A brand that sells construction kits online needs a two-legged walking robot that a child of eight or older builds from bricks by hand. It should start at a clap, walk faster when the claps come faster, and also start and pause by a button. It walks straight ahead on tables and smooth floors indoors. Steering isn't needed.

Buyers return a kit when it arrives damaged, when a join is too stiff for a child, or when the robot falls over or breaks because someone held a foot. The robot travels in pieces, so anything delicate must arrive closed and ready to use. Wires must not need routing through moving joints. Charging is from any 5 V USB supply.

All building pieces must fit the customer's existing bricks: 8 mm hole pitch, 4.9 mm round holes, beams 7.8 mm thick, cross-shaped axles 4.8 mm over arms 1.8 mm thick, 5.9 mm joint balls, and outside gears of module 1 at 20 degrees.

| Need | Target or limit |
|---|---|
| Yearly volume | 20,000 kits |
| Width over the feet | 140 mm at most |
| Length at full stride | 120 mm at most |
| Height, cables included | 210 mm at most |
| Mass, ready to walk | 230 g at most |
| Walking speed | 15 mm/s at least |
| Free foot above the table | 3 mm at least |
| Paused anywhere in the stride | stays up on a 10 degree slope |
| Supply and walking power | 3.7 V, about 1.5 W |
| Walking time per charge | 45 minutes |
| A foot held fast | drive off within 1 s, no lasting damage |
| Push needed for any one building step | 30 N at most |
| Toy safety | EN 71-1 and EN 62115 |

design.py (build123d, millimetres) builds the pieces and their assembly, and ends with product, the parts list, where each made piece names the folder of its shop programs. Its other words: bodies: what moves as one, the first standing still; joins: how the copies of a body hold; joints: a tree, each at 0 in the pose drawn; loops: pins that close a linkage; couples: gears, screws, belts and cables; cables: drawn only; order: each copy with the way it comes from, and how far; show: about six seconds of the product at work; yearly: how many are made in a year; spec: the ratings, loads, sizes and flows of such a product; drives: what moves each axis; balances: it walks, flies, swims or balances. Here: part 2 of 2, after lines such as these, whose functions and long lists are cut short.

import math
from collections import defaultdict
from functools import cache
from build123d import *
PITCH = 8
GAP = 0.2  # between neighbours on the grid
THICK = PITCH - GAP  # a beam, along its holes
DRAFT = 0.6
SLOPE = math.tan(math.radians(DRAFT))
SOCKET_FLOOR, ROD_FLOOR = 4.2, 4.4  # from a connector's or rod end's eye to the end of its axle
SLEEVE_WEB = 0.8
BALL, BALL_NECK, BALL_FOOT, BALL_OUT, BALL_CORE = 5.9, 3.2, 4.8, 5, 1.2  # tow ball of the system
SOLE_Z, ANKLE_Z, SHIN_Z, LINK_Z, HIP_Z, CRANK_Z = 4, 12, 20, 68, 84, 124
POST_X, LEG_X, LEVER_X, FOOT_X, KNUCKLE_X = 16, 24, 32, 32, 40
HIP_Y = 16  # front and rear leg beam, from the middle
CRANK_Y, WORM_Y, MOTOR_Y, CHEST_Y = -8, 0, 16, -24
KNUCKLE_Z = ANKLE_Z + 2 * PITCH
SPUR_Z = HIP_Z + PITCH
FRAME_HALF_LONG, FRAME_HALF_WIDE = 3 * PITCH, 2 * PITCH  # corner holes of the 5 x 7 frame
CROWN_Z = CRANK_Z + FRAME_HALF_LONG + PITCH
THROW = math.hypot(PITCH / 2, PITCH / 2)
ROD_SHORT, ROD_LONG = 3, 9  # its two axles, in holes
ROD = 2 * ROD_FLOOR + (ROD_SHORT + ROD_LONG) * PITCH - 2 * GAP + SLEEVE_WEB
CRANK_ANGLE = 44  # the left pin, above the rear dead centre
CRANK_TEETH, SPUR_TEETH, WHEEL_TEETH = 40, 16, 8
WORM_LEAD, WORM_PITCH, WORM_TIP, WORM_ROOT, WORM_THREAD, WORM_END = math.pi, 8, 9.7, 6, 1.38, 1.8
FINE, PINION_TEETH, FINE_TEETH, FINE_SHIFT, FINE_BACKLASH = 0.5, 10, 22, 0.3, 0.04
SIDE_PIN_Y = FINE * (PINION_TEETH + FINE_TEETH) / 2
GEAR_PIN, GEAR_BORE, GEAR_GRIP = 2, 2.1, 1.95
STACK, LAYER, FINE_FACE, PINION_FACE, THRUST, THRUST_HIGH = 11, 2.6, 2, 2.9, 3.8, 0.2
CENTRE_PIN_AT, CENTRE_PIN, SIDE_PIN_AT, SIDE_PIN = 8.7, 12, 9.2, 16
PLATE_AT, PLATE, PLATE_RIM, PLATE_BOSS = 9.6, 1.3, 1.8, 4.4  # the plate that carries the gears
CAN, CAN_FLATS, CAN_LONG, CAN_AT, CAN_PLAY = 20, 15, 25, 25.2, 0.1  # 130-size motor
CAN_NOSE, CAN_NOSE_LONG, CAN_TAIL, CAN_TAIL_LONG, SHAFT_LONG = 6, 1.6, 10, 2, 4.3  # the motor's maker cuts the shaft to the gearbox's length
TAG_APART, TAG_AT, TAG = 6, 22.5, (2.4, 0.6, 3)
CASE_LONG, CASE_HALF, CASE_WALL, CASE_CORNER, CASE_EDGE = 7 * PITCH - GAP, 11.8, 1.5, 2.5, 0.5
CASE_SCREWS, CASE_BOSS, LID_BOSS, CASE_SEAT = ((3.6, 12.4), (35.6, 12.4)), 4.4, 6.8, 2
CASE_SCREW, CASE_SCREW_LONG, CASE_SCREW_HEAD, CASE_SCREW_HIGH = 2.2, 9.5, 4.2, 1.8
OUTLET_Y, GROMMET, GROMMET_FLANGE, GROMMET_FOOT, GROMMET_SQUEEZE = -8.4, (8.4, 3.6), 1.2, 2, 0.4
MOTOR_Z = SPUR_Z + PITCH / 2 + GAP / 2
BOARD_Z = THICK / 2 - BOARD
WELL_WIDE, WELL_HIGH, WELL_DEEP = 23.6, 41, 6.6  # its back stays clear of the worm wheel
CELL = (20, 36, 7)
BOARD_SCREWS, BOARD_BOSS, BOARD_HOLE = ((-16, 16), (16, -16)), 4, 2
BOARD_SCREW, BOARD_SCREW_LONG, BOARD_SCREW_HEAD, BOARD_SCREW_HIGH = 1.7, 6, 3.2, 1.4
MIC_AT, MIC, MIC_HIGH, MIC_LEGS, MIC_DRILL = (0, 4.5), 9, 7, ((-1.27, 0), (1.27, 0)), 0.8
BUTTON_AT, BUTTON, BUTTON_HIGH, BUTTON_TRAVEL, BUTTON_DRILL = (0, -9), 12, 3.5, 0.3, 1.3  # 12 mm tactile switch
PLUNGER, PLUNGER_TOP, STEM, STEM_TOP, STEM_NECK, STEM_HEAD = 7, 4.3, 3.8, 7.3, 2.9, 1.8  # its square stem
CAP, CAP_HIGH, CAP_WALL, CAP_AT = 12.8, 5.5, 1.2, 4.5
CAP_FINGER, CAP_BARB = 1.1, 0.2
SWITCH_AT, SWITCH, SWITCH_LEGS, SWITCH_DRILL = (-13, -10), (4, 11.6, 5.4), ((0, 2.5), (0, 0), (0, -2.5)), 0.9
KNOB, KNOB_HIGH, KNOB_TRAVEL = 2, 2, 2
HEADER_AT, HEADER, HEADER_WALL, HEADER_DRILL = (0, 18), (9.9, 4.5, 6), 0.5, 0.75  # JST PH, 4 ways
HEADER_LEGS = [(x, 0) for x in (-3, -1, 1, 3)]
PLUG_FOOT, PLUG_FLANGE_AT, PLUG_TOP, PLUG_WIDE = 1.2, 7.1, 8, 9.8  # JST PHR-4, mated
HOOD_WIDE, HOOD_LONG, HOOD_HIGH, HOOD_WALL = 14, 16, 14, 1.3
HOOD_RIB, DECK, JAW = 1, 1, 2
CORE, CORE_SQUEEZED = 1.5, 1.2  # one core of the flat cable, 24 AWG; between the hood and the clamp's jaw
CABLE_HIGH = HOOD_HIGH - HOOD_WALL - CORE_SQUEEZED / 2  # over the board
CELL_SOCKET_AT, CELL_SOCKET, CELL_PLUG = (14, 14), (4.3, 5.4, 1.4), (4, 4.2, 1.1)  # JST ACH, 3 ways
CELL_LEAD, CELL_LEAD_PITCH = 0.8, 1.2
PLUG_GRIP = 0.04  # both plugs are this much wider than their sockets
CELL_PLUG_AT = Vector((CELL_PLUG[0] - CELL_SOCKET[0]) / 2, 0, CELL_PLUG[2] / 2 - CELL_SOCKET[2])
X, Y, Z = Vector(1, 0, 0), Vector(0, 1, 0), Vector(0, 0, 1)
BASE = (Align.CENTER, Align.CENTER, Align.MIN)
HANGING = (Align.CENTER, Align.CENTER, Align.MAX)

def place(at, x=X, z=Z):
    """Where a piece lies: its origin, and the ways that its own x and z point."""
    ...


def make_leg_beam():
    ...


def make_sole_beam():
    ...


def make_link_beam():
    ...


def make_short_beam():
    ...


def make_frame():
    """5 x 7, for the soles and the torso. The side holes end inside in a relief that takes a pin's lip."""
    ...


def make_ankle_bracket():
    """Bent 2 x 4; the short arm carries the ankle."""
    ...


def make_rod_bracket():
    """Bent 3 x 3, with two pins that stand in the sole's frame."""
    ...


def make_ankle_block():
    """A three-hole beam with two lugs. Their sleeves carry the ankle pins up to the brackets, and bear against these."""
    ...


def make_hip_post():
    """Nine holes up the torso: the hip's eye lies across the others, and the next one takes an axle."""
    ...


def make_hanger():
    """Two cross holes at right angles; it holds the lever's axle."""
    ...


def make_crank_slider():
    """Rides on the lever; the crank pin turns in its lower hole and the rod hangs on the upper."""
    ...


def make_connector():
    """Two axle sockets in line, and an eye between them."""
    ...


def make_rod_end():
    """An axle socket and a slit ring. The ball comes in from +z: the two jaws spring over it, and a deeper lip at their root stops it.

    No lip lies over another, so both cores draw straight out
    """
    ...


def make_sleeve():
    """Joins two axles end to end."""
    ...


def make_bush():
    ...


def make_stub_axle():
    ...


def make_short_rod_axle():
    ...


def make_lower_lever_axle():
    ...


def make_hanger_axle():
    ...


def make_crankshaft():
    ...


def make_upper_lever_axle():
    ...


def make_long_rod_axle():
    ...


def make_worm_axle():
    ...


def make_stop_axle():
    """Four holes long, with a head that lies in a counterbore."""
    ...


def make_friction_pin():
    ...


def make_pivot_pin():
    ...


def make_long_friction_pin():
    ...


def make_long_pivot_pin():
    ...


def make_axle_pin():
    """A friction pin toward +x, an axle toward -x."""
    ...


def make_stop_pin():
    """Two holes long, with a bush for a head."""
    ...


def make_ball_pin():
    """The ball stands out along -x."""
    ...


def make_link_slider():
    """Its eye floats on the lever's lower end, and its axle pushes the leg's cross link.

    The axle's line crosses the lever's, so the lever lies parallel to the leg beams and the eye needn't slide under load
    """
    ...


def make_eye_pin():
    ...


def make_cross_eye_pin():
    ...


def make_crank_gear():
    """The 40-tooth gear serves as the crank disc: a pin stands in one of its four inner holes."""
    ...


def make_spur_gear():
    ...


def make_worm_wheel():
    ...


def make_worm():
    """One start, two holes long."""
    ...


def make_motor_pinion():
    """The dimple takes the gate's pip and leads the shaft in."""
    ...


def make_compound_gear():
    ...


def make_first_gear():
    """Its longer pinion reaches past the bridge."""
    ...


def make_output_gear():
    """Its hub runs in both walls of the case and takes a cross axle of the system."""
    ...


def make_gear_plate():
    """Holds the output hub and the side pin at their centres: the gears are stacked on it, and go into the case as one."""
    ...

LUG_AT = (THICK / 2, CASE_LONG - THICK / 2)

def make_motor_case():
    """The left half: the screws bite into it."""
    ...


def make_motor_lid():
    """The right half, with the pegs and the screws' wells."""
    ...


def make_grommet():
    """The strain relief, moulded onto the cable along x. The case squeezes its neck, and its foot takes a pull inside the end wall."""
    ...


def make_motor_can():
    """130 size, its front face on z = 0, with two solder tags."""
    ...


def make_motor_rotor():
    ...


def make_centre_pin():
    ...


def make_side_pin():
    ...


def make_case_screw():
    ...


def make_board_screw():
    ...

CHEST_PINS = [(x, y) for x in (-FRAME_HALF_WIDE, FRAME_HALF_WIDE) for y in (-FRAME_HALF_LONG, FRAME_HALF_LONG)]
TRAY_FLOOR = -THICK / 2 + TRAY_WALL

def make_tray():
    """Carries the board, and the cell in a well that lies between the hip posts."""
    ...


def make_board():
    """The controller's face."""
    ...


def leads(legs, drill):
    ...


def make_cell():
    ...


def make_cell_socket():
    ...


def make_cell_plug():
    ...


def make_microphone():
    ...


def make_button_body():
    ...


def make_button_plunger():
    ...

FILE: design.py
def make_button_cap():
    """A forked rib sits on the switch's stem, and two fingers snap under the stem's head."""
    ceiling, seat = CAP_HIGH - CAP_WALL, STEM_TOP - CAP_AT
    ledge = seat - STEM_HEAD
    with BuildPart() as cap:
        with BuildSketch():
            Circle(CAP / 2)
        extrude(amount=CAP_HIGH, taper=2)
        fillet(cap.edges().sort_by(Axis.Z)[-1], 0.8)
        with BuildSketch():
            Circle(CAP / 2 - CAP_WALL)
        extrude(amount=ceiling, taper=2, mode=Mode.SUBTRACT)
        with BuildSketch(Plane.YZ):
            with Locations((0, ceiling)):
                Rectangle(CAP - CAP_WALL, ceiling - seat + STEM_HEAD / 2, align=(Align.CENTER, Align.MAX))
            Rectangle(STEM + GAP, 2 * seat, mode=Mode.SUBTRACT)
        extrude(amount=CAP_WALL / 2, both=True)
        with BuildSketch(Plane.XZ):
            inner, outer = STEM / 2, STEM / 2 + CAP_FINGER
            Polygon((inner, 0), (outer, 0), (outer + ceiling * SLOPE, ceiling), (inner, ceiling), (inner, ledge), (inner - CAP_BARB, ledge - 1.5 * CAP_BARB), align=None)
            mirror(about=Plane.YZ)
        extrude(amount=STEM / 2, both=True)
    return cap.part


def make_switch_body():
    with BuildPart() as body:
        Box(*SWITCH, align=BASE)
        add(leads(SWITCH_LEGS, SWITCH_DRILL))
        with Locations((0, 0, 1)):
            Box(KNOB + CAN_PLAY, KNOB + KNOB_TRAVEL, SWITCH[2], align=BASE, mode=Mode.SUBTRACT)
    return body.part


def make_switch_knob():
    with BuildPart() as knob:
        with Locations((0, 0, 1)):
            Box(KNOB, KNOB, SWITCH[2] + KNOB_HIGH - 1, align=BASE)
    return knob.part


def header_room(grip=0):
    """Inside the header, with the key that lets the plug in one way only."""
    with BuildSketch(Plane.XY.offset(PLUG_FOOT)) as room:
        Rectangle(HEADER[0] - 2 * HEADER_WALL + grip, HEADER[1] - 2 * HEADER_WALL)
        Rectangle(HEADER[0] / 2, HEADER[1] / 2, align=(Align.CENTER, Align.MAX))
    return room.sketch


def make_header():
    with BuildPart() as header:
        Box(*HEADER, align=BASE)
        extrude(header_room(), amount=HEADER[2], mode=Mode.SUBTRACT)
        add(leads(HEADER_LEGS, HEADER_DRILL))
    return header.part


def make_plug_insert():
    """Each core is crimped to a contact that latches in it from above."""
    with BuildPart() as plug:
        extrude(header_room(PLUG_GRIP), amount=PLUG_FLANGE_AT - PLUG_FOOT)
        with Locations((0, 0, PLUG_TOP)):
            Box(PLUG_WIDE, HEADER[1], PLUG_TOP - PLUG_FLANGE_AT, align=HANGING)
    return plug.part


HOOD_ROOM = (HOOD_WIDE - 2 * HOOD_WALL, HOOD_LONG - 2 * HOOD_WALL, HOOD_HIGH - HOOD_WALL)
JAW_WIDE = 4 * CORE + GAP


def hood_notch():
    with BuildPart() as notch:
        with BuildSketch():
            with Locations((0, HOOD_LONG / 2)):
                Rectangle(JAW_WIDE + 2 * GAP, 2 * HOOD_WALL + 2)
        extrude(amount=HOOD_ROOM[2], taper=DRAFT)
    return notch.part


def make_plug_hood():
    """The grey grip of the cable's plug. Two ribs press on the ends of the insert's flange; four more lie beside it and carry the clamp."""
    with BuildPart() as hood:
        with BuildSketch():
            RectangleRounded(HOOD_WIDE, HOOD_LONG, 1)
        extrude(amount=HOOD_HIGH, taper=DRAFT)
        fillet(hood.faces().sort_by(Axis.Z)[-1].edges(), 0.4)
        with BuildSketch():
            Rectangle(*HOOD_ROOM[:2])
        extrude(amount=HOOD_ROOM[2], taper=DRAFT, mode=Mode.SUBTRACT)
        for z, rows in ((PLUG_FLANGE_AT, 2), (PLUG_TOP, 1)):
            with BuildSketch(Plane.XY.offset(z)):
                with GridLocations(HOOD_ROOM[0] - HOOD_RIB, HEADER[1] + HOOD_RIB + GAP, 2, rows):
                    Rectangle(2 * HOOD_RIB, HOOD_RIB)
            extrude(amount=HOOD_ROOM[2] + GAP - z, taper=-DRAFT)
        add(hood_notch(), mode=Mode.SUBTRACT)
    return hood.part


def make_plug_clamp():
    """Welded into the hood: its deck holds the insert by the flange, and its jaw shuts the notch and squeezes the cable."""
    narrower = 2 * PLUG_FLANGE_AT * SLOPE
    deck = Plane.XY.offset(PLUG_FLANGE_AT)
    with BuildPart() as clamp:
        with BuildSketch(deck):
            Rectangle(HOOD_ROOM[0] - narrower - CAN_PLAY, HOOD_ROOM[1] - narrower - CAN_PLAY)
            Rectangle(HEADER[0] - 2 * HEADER_WALL + GAP, HEADER[1] + GAP, mode=Mode.SUBTRACT)
        extrude(amount=-DECK)
        with BuildSketch(deck) as jaw:
            with Locations((0, (HOOD_LONG - narrower - JAW) / 2)):
                Rectangle(JAW_WIDE, JAW)
        extrude(amount=HOOD_ROOM[2] - CORE_SQUEEZED - PLUG_FLANGE_AT, taper=DRAFT)
        extrude(jaw.sketch, amount=-PLUG_FLANGE_AT, taper=DRAFT)
        chamfer(clamp.edges().group_by(Axis.Z)[-1], 0.3)
    return clamp.part


# ================================================================ the pose: where the crank puts every link, seen from the torso
def turned(at, axis, degrees):
    return Pos(at) * Location((0, 0, 0), tuple(axis), degrees) * Pos(-Vector(at))


def point(location, at):
    return (location * Pos(at)).position


def meshing(teeth, angle, mate_teeth, toward):
    """The angle of a gear whose centre lies in the direction `toward` from one that stands at `angle`."""
    return toward + 180 + (180 - teeth * (angle - toward)) / mate_teeth


SIDES = {"left": -1, "right": 1}
CRANK_AT, HIP_AT = Vector(0, CRANK_Y, CRANK_Z), Vector(0, 0, HIP_Z)
SHIN, THIGH = HIP_Z - SHIN_Z, HIP_Z - LINK_Z
ROD_TOP_X, ROD_FOOT_X = LEVER_X + PITCH / 2 + BALL_OUT, KNUCKLE_X + PITCH / 2 + BALL_OUT
CRANK_TURN = CRANK_ANGLE - 45
WORM_Z = CRANK_Z - PITCH / 2
WORM_TURN = 90 - WHEEL_TEETH * CRANK_TURN + 360 * (WORM_Z - CRANK_Z) / WORM_LEAD
OUTPUT_TURN = meshing(SPUR_TEETH, WORM_TURN, SPUR_TEETH, 90)
THIRD_TURN = meshing(FINE_TEETH, OUTPUT_TURN, PINION_TEETH, 90)
SECOND_TURN = meshing(FINE_TEETH, THIRD_TURN, PINION_TEETH, -90)
FIRST_TURN = meshing(FINE_TEETH, SECOND_TURN, PINION_TEETH, 90)
ROTOR_TURN = meshing(FINE_TEETH, FIRST_TURN, PINION_TEETH, -90)


def linkage(s, crank_angle):
    """For side s: the crank slider's travel, and the angles of lever and ankle. The leg swings as the lever does."""
    pin_y = CRANK_Y - s * THROW * math.cos(math.radians(crank_angle))
    pin_z = CRANK_Z - HIP_Z - s * THROW * math.sin(math.radians(crank_angle))
    along = math.sqrt(pin_y**2 + pin_z**2 - CRANK_Y**2)
    lever = math.atan2(pin_z, pin_y) - math.atan2(along, CRANK_Y)
    reach = Vector(s * (ROD_TOP_X - LEG_X), pin_y - (PITCH + SHIN) * math.sin(lever), pin_z + (PITCH + SHIN) * math.cos(lever) + SHIN_Z - ANKLE_Z)
    arm = (ROD_FOOT_X - LEG_X, KNUCKLE_Z - ANKLE_Z)
    spread = math.acos((reach.length**2 + math.hypot(*arm) ** 2 - ROD**2) / (2 * math.hypot(*arm) * math.hypot(reach.X, reach.Z)))
    lift = math.atan2(reach.Z, s * reach.X) - spread - math.atan2(arm[1], arm[0])
    return along - (CRANK_Z - HIP_Z), math.degrees(lever), -s * math.degrees(lift)


pose = defaultdict(Location)
pose["crank"] = turned(CRANK_AT, X, CRANK_TURN)
pose["worm"] = turned((0, WORM_Y, 0), Z, WORM_TURN)
for body, y, angle in (("output", 0, OUTPUT_TURN), ("third gear", SIDE_PIN_Y, THIRD_TURN), ("second gear", 0, SECOND_TURN), ("first gear", SIDE_PIN_Y, FIRST_TURN), ("rotor", 0, ROTOR_TURN)):
    pose[body] = turned((0, MOTOR_Y + y, 0), Z, angle)
for side, s in SIDES.items():
    travel, lever, roll = linkage(s, CRANK_ANGLE)
    swing = Vector(0, math.sin(math.radians(lever)), 1 - math.cos(math.radians(lever)))
    pose[f"{side} lever"] = turned(HIP_AT, X, lever)
    pose[f"{side} crank slider"] = pose[f"{side} lever"] * Pos(0, 0, travel)
    pose[f"{side} front leg"] = turned(HIP_AT - HIP_Y * Y, X, lever)
    pose[f"{side} rear leg"] = turned(HIP_AT + HIP_Y * Y, X, lever)
    pose[f"{side} cross link"] = Pos(THIGH * swing)
    pose[f"{side} link slider"] = pose[f"{side} lever"]
    pose[f"{side} ankle"] = Pos(SHIN * swing)
    pose[f"{side} foot"] = pose[f"{side} ankle"] * turned((s * LEG_X, 0, ANKLE_Z), Y, roll)
    top = point(pose[f"{side} crank slider"], (s * ROD_TOP_X, CRANK_Y, CRANK_Z + PITCH))
    down = (point(pose[f"{side} foot"], (s * ROD_FOOT_X, 0, KNUCKLE_Z)) - top).normalized()
    pose[f"{side} rod"] = place(top, down, X - down * down.X)
STANCE = Pos(0, 0, THICK / 2 - SOLE_Z) * pose["left foot"].inverse()  # it stands on its left sole

# ================================================================ the build: every copy, what holds it, and the order
places, bodies, joins = defaultdict(list), defaultdict(list), []


def world(body, at):
    return list(point(STANCE * pose[body], at))


def way(body, direction):
    return list(Vector(world(body, direction)) - Vector(world(body, (0, 0, 0))))


def copy(piece, body, at, x=X, z=Z):
    places[piece].append(STANCE * pose[body] * place(at, x, z))
    bodies[body].append(f"{piece}-{len(places[piece])}")
    return bodies[body][-1]


def across(x):
    return Y if abs(x.Z) > 0.5 else Z


def pin(piece, body, at, x, *caught, kind="snap"):
    """A pin, axle or bush along x, and the copies that it holds."""
    name = copy(piece, body, at, x, across(x))
    hold(name, *caught, kind=kind)
    return name


def axle(piece, body, at, x, *gripped):
    """The cross carries the torque; along it, each hole grips with 3 to 25 N, which a thumb overcomes."""
    return pin(piece, body, at, x, *gripped, kind="press")


def hold(name, *others, kind="snap"):
    joins.extend([name, other, kind] for other in others)


def put(names, body="torso", side=None, travel=12):
    step = {"put": [names] if isinstance(names, str) else list(names)}
    return {**step, "from": way(body, side), "travel": travel} if side else step


def group(name, steps, body, side, travel):
    return [{"group": name, "steps": steps}, put(f"@{name}", body, side, travel)]


def build_motor_unit():
    at = Vector(0, MOTOR_Y, MOTOR_Z)
    case, lid = copy("Motor case", "torso", at, Z, -X), copy("Motor lid", "torso", at, Z, -X)
    screws = [copy("Case screw", "torso", at + Vector(CASE_SEAT, y, z), Z, X) for z, y in CASE_SCREWS]
    output = copy("Output gear", "output", at)
    centre_pin = copy("Centre pin", "output", at + CENTRE_PIN_AT * Z)
    plate = copy("Gear plate", "torso", at + PLATE_AT * Z)
    side_pin = copy("Side pin", "torso", at + Vector(0, SIDE_PIN_Y, SIDE_PIN_AT))
    third = copy("Compound gear", "third gear", at + Vector(0, SIDE_PIN_Y, STACK))
    second = copy("Compound gear", "second gear", at + (STACK + LAYER) * Z)
    first = copy("First gear", "first gear", at + Vector(0, SIDE_PIN_Y, STACK + 2 * LAYER))
    grommet = copy("Grommet", "torso", at + Vector(0, OUTLET_Y, CASE_LONG - CASE_WALL / 2), Z, Y)
    can, rotor = copy("Motor can", "torso", at + CAN_AT * Z), copy("Motor rotor", "rotor", at + CAN_AT * Z)
    pinion = copy("Motor pinion", "rotor", at + (CAN_AT - SHAFT_LONG) * Z)
    hold(centre_pin, output, kind="press")
    hold(rotor, pinion, kind="press")
    hold(side_pin, plate, kind="press")
    # The gears are greased and stacked on the upright plate. One gripper holds the plate and the other the motor as both slide into the case.
    gears = [put(plate), put(side_pin, side=Z), put(output, side=Z), put(centre_pin, side=Z), put(third, side=Z, travel=16), put(second, side=Z), put(first, side=Z)]
    motor = group("motor", [put([can, rotor]), put(pinion, side=-Z)], "torso", Z, 12)
    return case, lid, output, [put(case), *group("works", gears + motor, "torso", X, 25), put(grommet, side=X), put(lid, side=X, travel=14), put(screws, side=X, travel=22)]


def build_crank_frame():
    """The shaft is fed in from one side, and each piece is threaded on as its tip arrives; so too the worm's axle."""
    frame = copy("Frame", "torso", CRANK_AT, Z, Y)
    wheel = copy("Worm wheel", "crank", CRANK_AT, Y, X)
    bushes = [axle("Bush", "crank", CRANK_AT + s * PITCH * X, X) for s in (-1, 1)]
    shaft = axle("Crankshaft", "crank", CRANK_AT, X, wheel, *bushes)
    return frame, shaft, [put(frame), put(bushes, side=-Y), put(wheel, side=-Y), put(shaft, side=X, travel=58)]


def build_worm_frame():
    """The worm's axle runs in the frame and, at its foot, in the yellow beam. Thread, bush faces and bearings take silicone grease."""
    frame = copy("Frame", "torso", (0, WORM_Y, CRANK_Z), Z, Y)
    worm = copy("Worm", "worm", (0, WORM_Y, WORM_Z))
    low, middle, high = [axle("Bush", "worm", (0, WORM_Y, CRANK_Z + k * PITCH), Z) for k in (-2, 1, 2)]
    crown, spacer = axle("Bush", "worm", (0, WORM_Y, CROWN_Z), Z), axle("Yellow bush", "worm", (0, WORM_Y, HIP_Z), Z)
    spur = copy("Spur gear", "worm", (0, WORM_Y, SPUR_Z))
    shaft = axle("Worm axle", "worm", (0, WORM_Y, (CROWN_Z + HIP_Z - PITCH) / 2), Z, worm, low, middle, high, crown, spacer, spur)
    return frame, [put(frame), put([low, high], side=Y), put(worm, side=Y), put(middle, side=Y), put(shaft, side=Z, travel=84),
                   put(crown, side=Z), put(spur, side=-Z, travel=26), put(spacer, side=-Z, travel=18)]


def build_torso():
    """Long pins thread posts, frames and the motor's lugs into one stack."""
    case, lid, output, motor_steps = build_motor_unit()
    crank_frame, crankshaft, crank_steps = build_crank_frame()
    worm_frame, steps = build_worm_frame()
    posts = {(s, end): copy("Hip post", "torso", (s * POST_X, end * HIP_Y, HIP_Z), Z, Y) for s in (-1, 1) for end in (-1, 1)}
    steps += group("crank frame", crank_steps, "torso", -Y, 14)
    for s in (-1, 1):
        pins = [pin("Blue long pin", "torso", (s * POST_X, PITCH / 2 - HIP_Y, CRANK_Z + k * PITCH), Y, posts[s, -1], worm_frame) for k in (-1, 1)]
        hold(crank_frame, *pins, kind="press")
        steps += [put(pins, side=-Y, travel=18), put(posts[s, -1], side=-Y)]
    hangers = {}
    for s in (-1, 1):
        hangers[s] = copy("Hanger", "torso", (s * POST_X, 0, SPUR_Z), -Z, Y)
        bushes = [axle("Black bush", "torso", (s * POST_X, end * PITCH, SPUR_Z), Y) for end in (-1, 1)]
        shaft = axle("Hanger axle", "torso", (s * POST_X, 0, SPUR_Z), Y, hangers[s], *bushes, posts[s, -1], posts[s, 1])
        steps += [put(shaft, side=Y), *[put(name, side=Y, travel=34) for name in (bushes[0], hangers[s], bushes[1])]]
    spur = copy("Spur gear", "output", (0, MOTOR_Y, SPUR_Z))
    stub = axle("Stub axle", "output", (0, MOTOR_Y, SPUR_Z + PITCH / 2), Z, spur, output)
    steps += group("motor unit", [*motor_steps, put(stub, side=-Z), put(spur, side=-Z)], "torso", Y, 14)
    for s, half in ((-1, case), (1, lid)):
        pins = [pin("Blue long pin", "torso", (s * POST_X, HIP_Y - PITCH / 2, MOTOR_Z + z), -Y, posts[s, 1], worm_frame) for z in LUG_AT]
        hold(half, *pins, kind="press")
        steps += [put(pins, side=Y, travel=18), put(posts[s, 1], side=Y)]
    foot_bearing = copy("Yellow beam", "torso", (0, WORM_Y, HIP_Z - PITCH))
    eyes = {s: copy("Cross eye pin", "torso", (s * PITCH, 0, HIP_Z), -Z, X) for s in (-1, 1)}
    hold(foot_bearing, *eyes.values())
    steps += group("foot bearing", [put(foot_bearing), put(eyes.values(), side=Z)], "torso", -Z, 18)
    discs = {s: copy("Crank gear", "crank", CRANK_AT + s * LEG_X * X, Y, X) for s in (-1, 1)}
    hold(crankshaft, *discs.values(), kind="press")
    steps += [put(disc, side=s * X) for s, disc in discs.items()]
    keeper = copy("Grey beam", "torso", (0, MOTOR_Y, CROWN_Z), X, Y)  # the cable drops to the motor between it and the eye pins
    crowns = [copy("Eye pin", "torso", (s * PITCH, WORM_Y, CROWN_Z), -Z, Y) for s in (-1, 1)]
    hold(worm_frame, *crowns)
    pins = [pin("Blue long pin", "torso", (s * PITCH, WORM_Y + PITCH / 2, CROWN_Z), Y, crown, keeper) for s, crown in zip((-1, 1), crowns)]
    steps += [put(crowns, side=Z), put(pins, side=Y), put(keeper, side=Y)]
    return posts, hangers, eyes, discs, steps


def build_foot(side, s):
    """The sole round its frame, the rod's brackets on it, and the ankle block between the ankle brackets."""
    foot, ankle = f"{side} foot", f"{side} ankle"
    frame = copy("Frame", foot, (s * FOOT_X, 0, SOLE_Z))
    brackets = [copy("Rod bracket", foot, (s * KNUCKLE_X, end * FRAME_HALF_WIDE, ANKLE_Z), s * X, -s * Y) for end in (-1, 1)]
    hold(frame, *brackets)
    ties = [(s * KNUCKLE_X, KNUCKLE_Z), (s * (KNUCKLE_X + 2 * PITCH), ANKLE_Z)]
    knuckle, tie = [copy("Black connector", foot, (x, 0, z), Y, X) for x, z in ties]
    front, rear = [[axle("Stub axle", foot, (x, end * (SOCKET_FLOOR + PITCH - GAP / 2), z), Y, bracket, connector) for (x, z), connector in zip(ties, (knuckle, tie))] for end, bracket in zip((-1, 1), brackets)]
    ball = pin("Ball pin", foot, (s * (KNUCKLE_X + PITCH / 2), 0, KNUCKLE_Z), -s * X, knuckle)
    stand = [put(brackets[0]), put(front, foot, Y), put([knuckle, tie], foot, Y), put(rear, foot, Y), put(brackets[1], foot, Y), put(ball, foot, s * X)]
    steps = [put(frame), *group(f"{side} rod stand", stand, foot, Z, 12)]
    block = copy("Ankle block", ankle, (s * LEG_X, 0, SHIN_Z), Y, X)
    for end in (-1, 1):
        edge = FRAME_HALF_WIDE + PITCH / 2
        bracket = copy("Ankle bracket", foot, (s * LEG_X, end * (edge + PITCH / 2), SOLE_Z), s * X, -s * Y)
        spacer = copy("Yellow beam", foot, (s * FOOT_X, end * (edge + 1.5 * PITCH), SOLE_Z), X, Y)
        toe = copy("Sole beam", foot, (s * FOOT_X, end * (edge + 2.5 * PITCH), SOLE_Z), X, Y)
        outer = pin("Axle pin", foot, (s * (FOOT_X + 2 * PITCH), end * edge, SOLE_Z), -end * Y, frame)
        hold(outer, bracket, kind="press")
        hinge = pin("Tan long pin", foot, (s * LEG_X, end * edge, ANKLE_Z), -end * Y, bracket, block)  # snaps in, then turns
        middle = pin("Red long pin", foot, (s * FOOT_X, end * edge, SOLE_Z), end * Y, frame, spacer)
        hold(middle, bracket, kind="press")
        blue = [pin("Blue long pin", foot, (s * FOOT_X + k * PITCH, end * (edge + 2 * PITCH), SOLE_Z), -end * Y, toe, bracket) for k in (-1, 1)]
        hold(spacer, *blue, kind="press")
        out = end * Y
        pins = put([outer, middle], foot, out)
        steps += [pins, put(bracket, foot, out, 18), put(hinge, foot, Y), put(block, foot, Y, 18)] if end < 0 else [put(hinge, foot, out, 18), pins, put(bracket, foot, out, 18)]
        steps += [put(spacer, foot, out), put(blue, foot, out, 18), put(toe, foot, out)]
    return block, ball, steps


def build_leg(side, s, posts):
    """Two long beams and two links make a parallelogram on the hip posts."""
    block, ball, steps = build_foot(side, s)
    ankle, inward, seam = f"{side} ankle", -s * X, s * (POST_X + PITCH / 2)
    link = copy("Link beam", f"{side} cross link", (s * POST_X, 0, LINK_Z), Y, X)
    doubler = copy("Grey beam", f"{side} cross link", (s * LEG_X, 0, LINK_Z), Y, X)  # bears the link slider's axle close to the lever
    dowels = [pin("Friction pin", f"{side} cross link", (seam, end * PITCH, LINK_Z), X, link, doubler) for end in (-1, 1)]
    ankle_link = copy("Link beam", ankle, (s * POST_X, 0, SHIN_Z), Y, X)
    fixed = [pin("Friction pin", ankle, (seam, end * PITCH, SHIN_Z), X, ankle_link, block) for end in (-1, 1)]
    beams, pivots = [], []
    for end, which in ((-1, "front"), (1, "rear")):
        body = f"{side} {which} leg"
        beams.append(copy("Leg beam", body, (s * LEG_X, end * HIP_Y, (HIP_Z + SHIN_Z) / 2), Z, X))
        # A smooth pin snaps into both beams and turns in either; it is counted with the leg beam
        pivots.append([pin("Pivot pin", body, (seam, end * HIP_Y, z), X, beams[-1], other) for z, other in ((HIP_Z, posts[s, end]), (LINK_Z, link), (SHIN_Z, ankle_link))])
    frame = [put(link), put([*dowels, *[row[1] for row in pivots]], side=-inward), put([doubler, *beams], side=-inward), put([name for row in pivots for name in row[::2]], side=inward)]
    steps += [put(fixed, side=inward), *group(f"{side} leg beams", frame, "torso", Z, 16), put(ankle_link, side=inward)]
    return ball, group(f"{side} leg", steps, "torso", -inward, 12)


def build_lever(side, s, hanger, eye, disc):
    """An axle on each side of a connector; the crank's slider rides on the upper one, the leg's on the lower."""
    lever, upper, lower, x, out = f"{side} lever", f"{side} crank slider", f"{side} link slider", s * LEVER_X, s * X
    hub = copy("Grey connector", lever, (x, 0, HIP_Z), Z, X)
    top = axle("Upper lever axle", lever, (x, 0, HIP_Z + SOCKET_FLOOR + (8 * PITCH - GAP) / 2), Z, hub)
    bottom = axle("Lower lever axle", lever, (x, 0, HIP_Z - SOCKET_FLOOR - (4 * PITCH - GAP) / 2), Z, hub)
    slider, pusher = copy("Crank slider", upper, (x, CRANK_Y, CRANK_Z), Y, X), copy("Link slider", lower, (x, 0, LINK_Z), -out)
    seam = x - s * PITCH / 2
    crank_pin = pin("Axle pin", "crank", CRANK_AT + Vector(seam, -s * PITCH / 2, -s * PITCH / 2), -out, disc)
    ball = pin("Ball pin", upper, (x + s * PITCH / 2, CRANK_Y, CRANK_Z + PITCH), -out, slider)
    spacer = axle("Black bush", "torso", (s * LEG_X, 0, HIP_Z), X)
    pivot = axle("Stop axle", "torso", (x - s * 1.5 * PITCH, 0, HIP_Z), out, hanger, eye, spacer)
    steps = [put(hub), put(top, lever, Z), put(bottom, lever, -Z), put(slider, lever, Z, 45), put(pusher, lever, -Z, 26), put(ball, side=out),
             put(pivot, side=out, travel=34), put(spacer, side=-out, travel=26)]
    return ball, [put(crank_pin, side=out), *group(f"{side} lever", steps, "torso", out, 26)]


def build_rod(side, s, balls):
    rod, split = f"{side} rod", ROD_FLOOR + ROD_SHORT * PITCH - GAP + SLEEVE_WEB / 2
    top, foot = copy("Rod end", rod, (0, 0, 0), X, -s * Z), copy("Rod end", rod, (ROD, 0, 0), -X, -s * Z)
    sleeve = copy("Sleeve", rod, (split, 0, 0))
    short = axle("Short rod axle", rod, (ROD_FLOOR + (ROD_SHORT * PITCH - GAP) / 2, 0, 0), X, top, sleeve)
    long = axle("Long rod axle", rod, (ROD - ROD_FLOOR - (ROD_LONG * PITCH - GAP) / 2, 0, 0), X, foot, sleeve)
    for end, ball in zip((top, foot), balls):
        hold(end, ball)  # snaps on, then swivels: a joint and no fixed join
    return group(f"{side} rod", [put(top), *[put(name, rod, X) for name in (short, sleeve, long, foot)]], rod, s * Z, 12)


def on_chest(at, z):
    """From the controller's own x, y and z to the torso's."""
    return Vector(at[0], CHEST_Y - z, CRANK_Z + at[1])


def build_controller(posts):
    def mount(piece, at=(0, 0), z=THICK / 2, body="torso"):
        return copy(piece, body, on_chest(at, z), X, -Y)

    tray, board, cell = mount("Tray", z=0), mount("Board", z=BOARD_Z), mount("Cell", z=TRAY_FLOOR - WELL_DEEP)
    socket = mount("Cell socket", CELL_SOCKET_AT, BOARD_Z)
    cell_plug = mount("Cell plug", (CELL_SOCKET_AT[0] + CELL_PLUG_AT.X, CELL_SOCKET_AT[1]), BOARD_Z + CELL_PLUG_AT.Z)
    mic, header = mount("Microphone", MIC_AT), mount("Header", HEADER_AT)
    button = [mount("Button body", BUTTON_AT), mount("Button plunger", BUTTON_AT, body="button")]
    switch = [mount("Switch body", SWITCH_AT), mount("Switch knob", (SWITCH_AT[0], SWITCH_AT[1] + KNOB_TRAVEL / 2), body="switch")]
    cap = mount("Button cap", BUTTON_AT, THICK / 2 + CAP_AT, "button")
    insert, hood, clamp = [mount(piece, HEADER_AT) for piece in ("Plug insert", "Plug hood", "Plug clamp")]
    screws = [mount("Board screw", at) for at in BOARD_SCREWS]
    hold(board, socket, mic, header, button[0], switch[0], kind="solder")
    hold(cell, tray, kind="glue")  # double-sided foam tape
    hold(cell_plug, socket, kind="press")  # both plugs hold by their contacts and a friction lock, and come out by hand
    hold(cap, button[1])
    hold(insert, header, kind="press")
    hold(clamp, hood, kind="weld")  # ultrasonic, on the ends of the four ribs
    fitted = [put(board), put(socket, side=Y), put(cell_plug, side=Y), put([mic, header], side=-Y), put(button, side=-Y), put(switch, side=-Y), put(cap, side=-Y)]
    steps = [put(tray), put(cell, side=-Y, travel=14), *group("board", fitted, "torso", -Y, 12), put(screws, side=-Y)]
    pins = [pin("Stop pin", "torso", on_chest(at, PITCH / 2), Y, posts[math.copysign(1, at[0]), -1]) for at in CHEST_PINS]
    return [*group("controller", steps, "torso", -Y, 12), put(pins, side=-Y, travel=18), *group("plug", [put(hood), put(insert, side=Y), put(clamp, side=Y, travel=14)], "torso", -Y, 12)]


posts, hangers, eyes, discs, order = build_torso()
for side, s in SIDES.items():
    foot_ball, leg_steps = build_leg(side, s, posts)
    top_ball, lever_steps = build_lever(side, s, hangers[s], eyes[s], discs[s])
    order += leg_steps + lever_steps + build_rod(side, s, (top_ball, foot_ball))
order += build_controller(posts)

# ================================================================ axes
joints, loops = [], []


def joint(name, kind, on, moves, at, axis, **more):
    joints.append({"name": name, "type": kind, "on": on, "moves": moves, "at": world(moves, at), "axis": way(moves, axis), **more})


def loop(first, second, at, **more):
    loops.append({"between": [first, second], "at": world(first, at), "axis": way("torso", X), **more})


def stroke(s, which):
    """How far the crank slider (0), lever and leg (1) or ankle (2) goes each way from the pose in one turn of the crank, rounded outward."""
    values = [linkage(s, angle)[which] - linkage(s, CRANK_ANGLE)[which] for angle in range(360)]
    return [math.floor(min(values)), math.ceil(max(values))]


joint("crank", "hinge", "torso", "crank", CRANK_AT, X)
joint("worm", "hinge", "torso", "worm", (0, WORM_Y, CRANK_Z), Z)
joint("output", "hinge", "torso", "output", (0, MOTOR_Y, MOTOR_Z + STACK / 2), Z)
joint("third gear", "hinge", "torso", "third gear", (0, MOTOR_Y + SIDE_PIN_Y, MOTOR_Z + STACK + LAYER), Z)
joint("second gear", "hinge", "torso", "second gear", (0, MOTOR_Y, MOTOR_Z + STACK + 2 * LAYER), Z)
joint("first gear", "hinge", "torso", "first gear", (0, MOTOR_Y + SIDE_PIN_Y, MOTOR_Z + STACK + 3 * LAYER), Z)
joint("rotor", "hinge", "torso", "rotor", (0, MOTOR_Y, MOTOR_Z + CAN_AT), Z)
for side, s in SIDES.items():
    lever, front, rear = f"{side} lever", f"{side} front leg", f"{side} rear leg"
    upper, lower, link, ankle, foot, rod = (f"{side} {name}" for name in ("crank slider", "link slider", "cross link", "ankle", "foot", "rod"))
    seam = s * (POST_X + PITCH / 2)
    swing = stroke(s, 1)
    back = [-swing[1], -swing[0]]
    joint(lever, "hinge", "torso", lever, (s * LEVER_X, 0, HIP_Z), X, range=swing)
    joint(upper, "slide", lever, upper, (s * LEVER_X, 0, CRANK_Z), Z, range=stroke(s, 0))
    joint(lower, "slide", lever, lower, (s * LEVER_X, 0, LINK_Z), Z, range=[-GAP, GAP])
    joint(f"{side} hip", "hinge", "torso", front, (seam, -HIP_Y, HIP_Z), X, range=swing)
    joint(f"{side} rear hip", "hinge", "torso", rear, (seam, HIP_Y, HIP_Z), X, range=swing)
    joint(link, "hinge", front, link, (seam, -HIP_Y, LINK_Z), X, range=back)
    joint(f"{side} ankle link", "hinge", front, ankle, (seam, -HIP_Y, SHIN_Z), X, range=back)
    joint(ankle, "hinge", ankle, foot, (s * LEG_X, 0, ANKLE_Z), Y, range=stroke(s, 2))
    joint(rod, "ball", upper, rod, (0, 0, 0), X, range=[-20, 20])
    loop(upper, "crank", (s * (LEVER_X - PITCH / 2), CRANK_Y, CRANK_Z))
    loop(lower, link, (seam, 0, LINK_Z))
    loop(link, rear, (seam, HIP_Y, LINK_Z))
    loop(ankle, rear, (seam, HIP_Y, SHIN_Z))
    loop(rod, foot, (ROD, 0, 0), type="ball")
joint("button", "slide", "torso", "button", on_chest(BUTTON_AT, THICK / 2 + BUTTON_HIGH), Y, range=[0, BUTTON_TRAVEL], holds_by=["Button body-1", "Button plunger-1"])
joint("switch", "slide", "torso", "switch", on_chest(SWITCH_AT, THICK / 2 + SWITCH[2]), Z, range=[-KNOB_TRAVEL, 0], holds_by=["Switch body-1", "Switch knob-1"])

STAGE = -FINE_TEETH / PINION_TEETH  # four of them, 23.4 to 1; with the worm, 187 to 1
couples = [
    {"follows": "worm", "drive": "crank", "ratio": -WHEEL_TEETH, "between": ["Worm-1", "Worm wheel-1"]},
    {"follows": "output", "drive": "worm", "ratio": -1, "between": ["Spur gear-2", "Spur gear-1"]},
    {"follows": "third gear", "drive": "output", "ratio": STAGE, "between": ["Compound gear-1", "Output gear-1"]},
    {"follows": "second gear", "drive": "third gear", "ratio": STAGE, "between": ["Compound gear-2", "Compound gear-1"]},
    {"follows": "first gear", "drive": "second gear", "ratio": STAGE, "between": ["First gear-1", "Compound gear-2"]},
    {"follows": "rotor", "drive": "first gear", "ratio": STAGE, "between": ["Motor pinion-1", "First gear-1"]},
]


def copies(piece, shape):
    return [at * shape for at in places[piece]]


if __name__ == "__main__":
    short_beam, connector, bush, long_pin = make_short_beam(), make_connector(), make_bush(), make_long_friction_pin()
    assembly = Compound(children=[
        *copies("Frame", make_frame()),  # Frame
        *copies("Hip post", make_hip_post()),  # Hip post
        *copies("Hanger", make_hanger()),  # Hanger
        *copies("Leg beam", make_leg_beam()),  # Leg beam
        *copies("Link beam", make_link_beam()),  # Link beam
        *copies("Sole beam", make_sole_beam()),  # Sole beam
        *copies("Yellow beam", short_beam),  # Yellow beam
        *copies("Grey beam", short_beam),  # Grey beam
        *copies("Ankle bracket", make_ankle_bracket()),  # Ankle bracket
        *copies("Rod bracket", make_rod_bracket()),  # Rod bracket
        *copies("Ankle block", make_ankle_block()),  # Ankle block
        *copies("Crank slider", make_crank_slider()),  # Crank slider
        *copies("Link slider", make_link_slider()),  # Link slider
        *copies("Grey connector", connector),  # Grey connector
        *copies("Black connector", connector),  # Black connector
        *copies("Rod end", make_rod_end()),  # Rod end
        *copies("Sleeve", make_sleeve()),  # Sleeve
        *copies("Bush", bush),  # Bush
        *copies("Black bush", bush),  # Black bush
        *copies("Yellow bush", bush),  # Yellow bush
        *copies("Stub axle", make_stub_axle()),  # Stub axle
        *copies("Short rod axle", make_short_rod_axle()),  # Short rod axle
        *copies("Long rod axle", make_long_rod_axle()),  # Long rod axle
        *copies("Lower lever axle", make_lower_lever_axle()),  # Lower lever axle
        *copies("Upper lever axle", make_upper_lever_axle()),  # Upper lever axle
        *copies("Hanger axle", make_hanger_axle()),  # Hanger axle
        *copies("Stop axle", make_stop_axle()),  # Stop axle
        *copies("Crankshaft", make_crankshaft()),  # Crankshaft
        *copies("Worm axle", make_worm_axle()),  # Worm axle
        *copies("Friction pin", make_friction_pin()),  # Friction pin
        *copies("Pivot pin", make_pivot_pin()),  # Pivot pin
        *copies("Blue long pin", long_pin),  # Blue long pin
        *copies("Red long pin", long_pin),  # Red long pin
        *copies("Tan long pin", make_long_pivot_pin()),  # Tan long pin
        *copies("Axle pin", make_axle_pin()),  # Axle pin
        *copies("Stop pin", make_stop_pin()),  # Stop pin
        *copies("Ball pin", make_ball_pin()),  # Ball pin
        *copies("Eye pin", make_eye_pin()),  # Eye pin
        *copies("Cross eye pin", make_cross_eye_pin()),  # Cross eye pin
        *copies("Crank gear", make_crank_gear()),  # Crank gear
        *copies("Spur gear", make_spur_gear()),  # Spur gear
        *copies("Worm wheel", make_worm_wheel()),  # Worm wheel
        *copies("Worm", make_worm()),  # Worm
        *copies("Motor case", make_motor_case()),  # Motor case
        *copies("Motor lid", make_motor_lid()),  # Motor lid
        *copies("Case screw", make_case_screw()),  # Case screw
        *copies("Motor can", make_motor_can()),  # Motor can
        *copies("Motor rotor", make_motor_rotor()),  # Motor rotor
        *copies("Motor pinion", make_motor_pinion()),  # Motor pinion
        *copies("Compound gear", make_compound_gear()),  # Compound gear
        *copies("First gear", make_first_gear()),  # First gear
        *copies("Grommet", make_grommet()),  # Grommet
        *copies("Output gear", make_output_gear()),  # Output gear
        *copies("Gear plate", make_gear_plate()),  # Gear plate
        *copies("Centre pin", make_centre_pin()),  # Centre pin
        *copies("Side pin", make_side_pin()),  # Side pin
        *copies("Tray", make_tray()),  # Tray
        *copies("Board", make_board()),  # Board
        *copies("Board screw", make_board_screw()),  # Board screw
        *copies("Cell", make_cell()),  # Cell
        *copies("Cell socket", make_cell_socket()),  # Cell socket
        *copies("Cell plug", make_cell_plug()),  # Cell plug
        *copies("Microphone", make_microphone()),  # Microphone
        *copies("Button body", make_button_body()),  # Button body
        *copies("Button plunger", make_button_plunger()),  # Button plunger
        *copies("Button cap", make_button_cap()),  # Button cap
        *copies("Switch body", make_switch_body()),  # Switch body
        *copies("Switch knob", make_switch_knob()),  # Switch knob

        *copies("Header", make_header()),  # Header
        *copies("Plug insert", make_plug_insert()),  # Plug insert
        *copies("Plug hood", make_plug_hood()),  # Plug hood
        *copies("Plug clamp", make_plug_clamp()),  # Plug clamp
    ])

ABS, POM = "ABS", "acetal (POM)"
GREY, DARK, BLACK, WHITE, IVORY = "#bab6b8 plastic", "#5a5c5c plastic", "#161618 plastic", "#e2e2e4 plastic", "#f0ede2 plastic"
BLUE, YELLOW, RED, TAN, PLUG_GREY = "#1f43a8 plastic", "#f2cb30 plastic", "#8a1c16 plastic", "#c9a56a plastic", "#8a888c plastic"
MOTOR = f"brushed DC motor, 130 size, 3 to 6 V, 9500 rpm and 0.12 A free, 1.2 A stalled at 3.7 V, with suppressor capacitor, {GEAR_PIN} mm shaft ordered {SHAFT_LONG} mm long from the face"
TACTILE, SLIDE = "tactile switch 12 x 12 x 7.3, 1.6 N, square stem 3.8", "slide switch SPDT 11.6 x 4 x 5.4, pitch 2.5, 30 V 0.2 A"


def made(folder, material, finish):
    return {"folder": folder, "material": material, "finish": finish}


def bought(name, material, finish, grams):
    return {"bought": name, "material": material, "finish": finish, "grams": grams}


def motor_core(k):
    """One of the flat cable's four cores: from its contact through the plug's jaw, over the head, past the keeper, through the grommet and to a tag of the motor."""
    spread, front = (k - 1.5) * CORE, on_chest(HEADER_AT, THICK / 2 + CABLE_HIGH)
    contact = on_chest((HEADER_AT[0] + HEADER_LEGS[k][0], HEADER_AT[1]), THICK / 2 + PLUG_TOP)
    back, top = MOTOR_Y + OUTLET_Y, MOTOR_Z + CASE_LONG
    tag = Vector(math.copysign(TAG_APART / 2, spread) + (k % 2 - 0.5) * CORE, back, MOTOR_Z + CAN_AT + TAG_AT)
    route = [(contact, -Y), (front + Vector(spread, 0, CABLE_HIGH - PLUG_TOP), Z), (front + Vector(spread, 0, 18), Z), (Vector(3 + spread, (front.Y + back) / 2, 179), Y),
             (Vector(5 + spread, back - 2, 169), Vector(-0.2, 0.3, -1)), (Vector(spread, back, top + 2 * GROMMET_FLANGE), -Z), (Vector(spread, back, top - CASE_WALL - GROMMET_FOOT), -Z), (tag, -Z)]
    return {"d": CORE, "finish": "#26242a plastic", "through": [["torso", world("torso", at), way("torso", heading)] for at, heading in route]}


def cell_lead(k, colour):
    """From the protection circuit at the cell's upper end to its plug, by a loop that lets the board be lifted and unplugged."""
    aside, (x, y), cell_top = k * CELL_LEAD_PITCH, CELL_SOCKET_AT, TRAY_FLOOR - WELL_DEEP + CELL[2]
    route = [((aside - 6, y), cell_top, Vector(0, -0.3, -1)), ((aside - 6, 2), cell_top + 1, -Z), ((0, aside - 4), cell_top + 1, X), ((6 - aside, 2), cell_top + 1, Z),
             ((6 - aside, y - 6), cell_top + 2, Vector(0, -0.3, 1)), ((x - CELL_SOCKET[0] / 2, y + aside), BOARD_Z + CELL_PLUG_AT.Z, X)]
    return {"d": CELL_LEAD, "finish": colour, "through": [["torso", world("torso", on_chest(at, z)), way("torso", heading)] for at, z, heading in route]}


product = {
    "name": "Brick-built biped walking robot",
    "yearly": 20000,
    "pieces": {
        "Frame": made("frame", ABS, GREY),
        "Hip post": made("hip_post", ABS, BLACK),
        "Hanger": made("hanger", ABS, BLACK),
        "Leg beam": made("leg_beam", ABS, GREY),
        "Link beam": made("link_beam", ABS, GREY),
        "Sole beam": made("sole_beam", ABS, GREY),
        "Yellow beam": made("short_beam", ABS, YELLOW),
        "Grey beam": made("short_beam", ABS, GREY),
        "Ankle bracket": made("ankle_bracket", ABS, GREY),
        "Rod bracket": made("rod_bracket", POM, BLACK),
        "Ankle block": made("ankle_block", ABS, GREY),
        "Crank slider": made("crank_slider", ABS, DARK),
        "Link slider": made("link_slider", POM, BLACK),
        "Grey connector": made("connector", ABS, GREY),
        "Black connector": made("connector", ABS, BLACK),
        "Rod end": made("rod_end", ABS, BLACK),
        "Sleeve": made("sleeve", ABS, GREY),
        "Bush": made("bush", POM, GREY),
        "Black bush": made("bush", POM, BLACK),
        "Yellow bush": made("bush", POM, YELLOW),
        "Stub axle": made("stub_axle", POM, BLUE),
        "Short rod axle": made("short_rod_axle", POM, GREY),
        "Long rod axle": made("long_rod_axle", POM, GREY),
        "Lower lever axle": made("lower_lever_axle", POM, BLACK),
        "Upper lever axle": made("upper_lever_axle", POM, BLACK),
        "Hanger axle": made("hanger_axle", POM, BLACK),
        "Stop axle": made("stop_axle", POM, DARK),
        "Crankshaft": made("crankshaft", POM, GREY),
        "Worm axle": made("worm_axle", POM, YELLOW),
        "Friction pin": made("friction_pin", POM, BLACK),
        "Pivot pin": made("pivot_pin", POM, GREY),
        "Blue long pin": made("long_friction_pin", POM, BLUE),
        "Red long pin": made("long_friction_pin", POM, RED),
        "Tan long pin": made("long_pivot_pin", POM, TAN),
        "Axle pin": made("axle_pin", POM, BLUE),
        "Stop pin": made("stop_pin", POM, BLUE),
        "Ball pin": made("ball_pin", POM, BLACK),
        "Cross eye pin": made("cross_eye_pin", POM, DARK),
        "Eye pin": made("eye_pin", POM, BLACK),
        "Crank gear": made("crank_gear", POM, GREY),
        "Spur gear": made("spur_gear", POM, DARK),
        "Worm wheel": made("worm_wheel", POM, DARK),
        "Worm": made("worm", "PA6", GREY),
        "Motor case": made("motor_case", ABS, GREY),
        "Motor lid": made("motor_lid", ABS, GREY),
        "Case screw": {"bought": f"TAPPING {CASE_SCREW}x{CASE_SCREW_LONG}"},
        "Motor can": bought(MOTOR, "mild steel S235", "zinc steel", 16),
        "Motor rotor": bought(MOTOR, "steel C45", "steel", 0.7),
        "Motor pinion": made("motor_pinion", POM, IVORY),
        "Compound gear": made("compound_gear", POM, IVORY),
        "First gear": made("first_gear", POM, IVORY),
        "Grommet": made("grommet", "TPE", BLACK),
        "Output gear": made("output_gear", POM, IVORY),
        "Gear plate": made("gear_plate", "PA6", IVORY),
        "Centre pin": {"bought": f"ISO2338 {GEAR_PIN}x{CENTRE_PIN}"},
        "Side pin": {"bought": f"ISO2338 {GEAR_PIN}x{SIDE_PIN}"},
        "Tray": made("tray", ABS, WHITE),
        "Board": made("board", "FR4", WHITE),
        "Board screw": {"bought": f"TAPPING {BOARD_SCREW}x{BOARD_SCREW_LONG}", "finish": "blackened steel"},
        "Cell": bought("lithium-polymer cell 702035, 3.7 V 450 mAh, 5 C, with protection circuit and thermistor", "aluminium 1050-H14", "aluminium", 10),
        "Cell socket": bought("JST ACH socket BM03B-ACHSS, 3 ways, 2 A", "PA6", IVORY, 0.03),
        "Cell plug": bought("JST ACH plug ACHR-03V-S, 3 ways, keyed", "PA6", IVORY, 0.03),
        "Microphone": bought("electret microphone 9 x 7, 2 to 10 V", "aluminium 1050-H14", BLACK, 0.7),
        "Button body": bought(TACTILE, "PA6", BLACK, 1),
        "Button plunger": bought(TACTILE, "PA6", BLACK, 0.2),
        "Button cap": made("button_cap", ABS, YELLOW),
        "Switch body": bought(SLIDE, "steel DC01", "nickel", 0.5),
        "Switch knob": bought(SLIDE, "PA6", PLUG_GREY, 0.1),
        "Header": bought("JST PH header B4B-PH-K, 4 ways, 2 A", "PA6", IVORY, 0.3),
        "Plug insert": bought("JST PH plug PHR-4, 4 ways, keyed, with crimp contacts SPH-002T-P0.5S for 24 AWG and insulation to 1.5", "PA6", IVORY, 0.4),
        "Plug hood": made("plug_hood", ABS, PLUG_GREY),
        "Plug clamp": made("plug_clamp", ABS, PLUG_GREY),
    },
    "bodies": dict(bodies),
    "joins": joins,
    "joints": joints,
    "loops": loops,
    "couples": couples,
    # 187 to 1 at 20%: four gearbox meshes at 90%, the spur pair at 93%, the greased worm with its thrust faces at 36% (friction 0.1), the crankshaft at 92%.
    # The motor gives 1 mN m at 0.42 A, and 2.9 mN m stalled at 1 A behind fuse, bridge and shunt: 0.038 and 0.11 N m at the crank. Run dry, they are 0.018 and 0.055.
    # Leaning and stepping ask up to about 0.03 N m. The worm locks itself by its thrust faces, so it holds the pose.
    "drives": [{"joint": "crank", "by": ["Motor can-1", "Motor rotor-1"], "rated": 0.03, "peak": 0.1, "speed": 200}],
    "balances": True,
    # Rails: VBUS, 5 V 0.16 A from the USB socket, feeds only the charger and its two lamps.
    # VBAT, 3.7 V from the cell through its three-core lead (plus, minus, thermistor) and a resettable fuse that holds 0.5 A and trips on a short circuit.
    # VCC, 3.7 V 1 A at most: VBAT through a MOSFET that the slide switch opens; this is the stop, and it cuts the drive.
    # Motor: H-bridge on VCC (4 A MOSFETs), through the flat cable, two cores to each tag. Its current returns through a 0.1 ohm shunt, which the
    # microcontroller reads: over 0.65 A for half a second is a stall, and the bridge stays off until the button is pressed. Microphone and button sit on the board and go to the microcontroller.
    "cables": [*[motor_core(k) for k in range(4)], *[cell_lead(k, f"{colour} plastic") for k, colour in ((-1, "red"), (0, "black"), (1, "yellow"))]],
    "order": order,
    "show": [{"move": {"button": BUTTON_TRAVEL}, "seconds": 0.3}, {"move": {"button": 0}, "seconds": 0.3}, {"move": {"crank": 1080}, "seconds": 5.4, "steady": True}],
    "spec": {"grams": 206, "volts": 3.7, "watts": 1.5, "run_hours": 0.75},
}
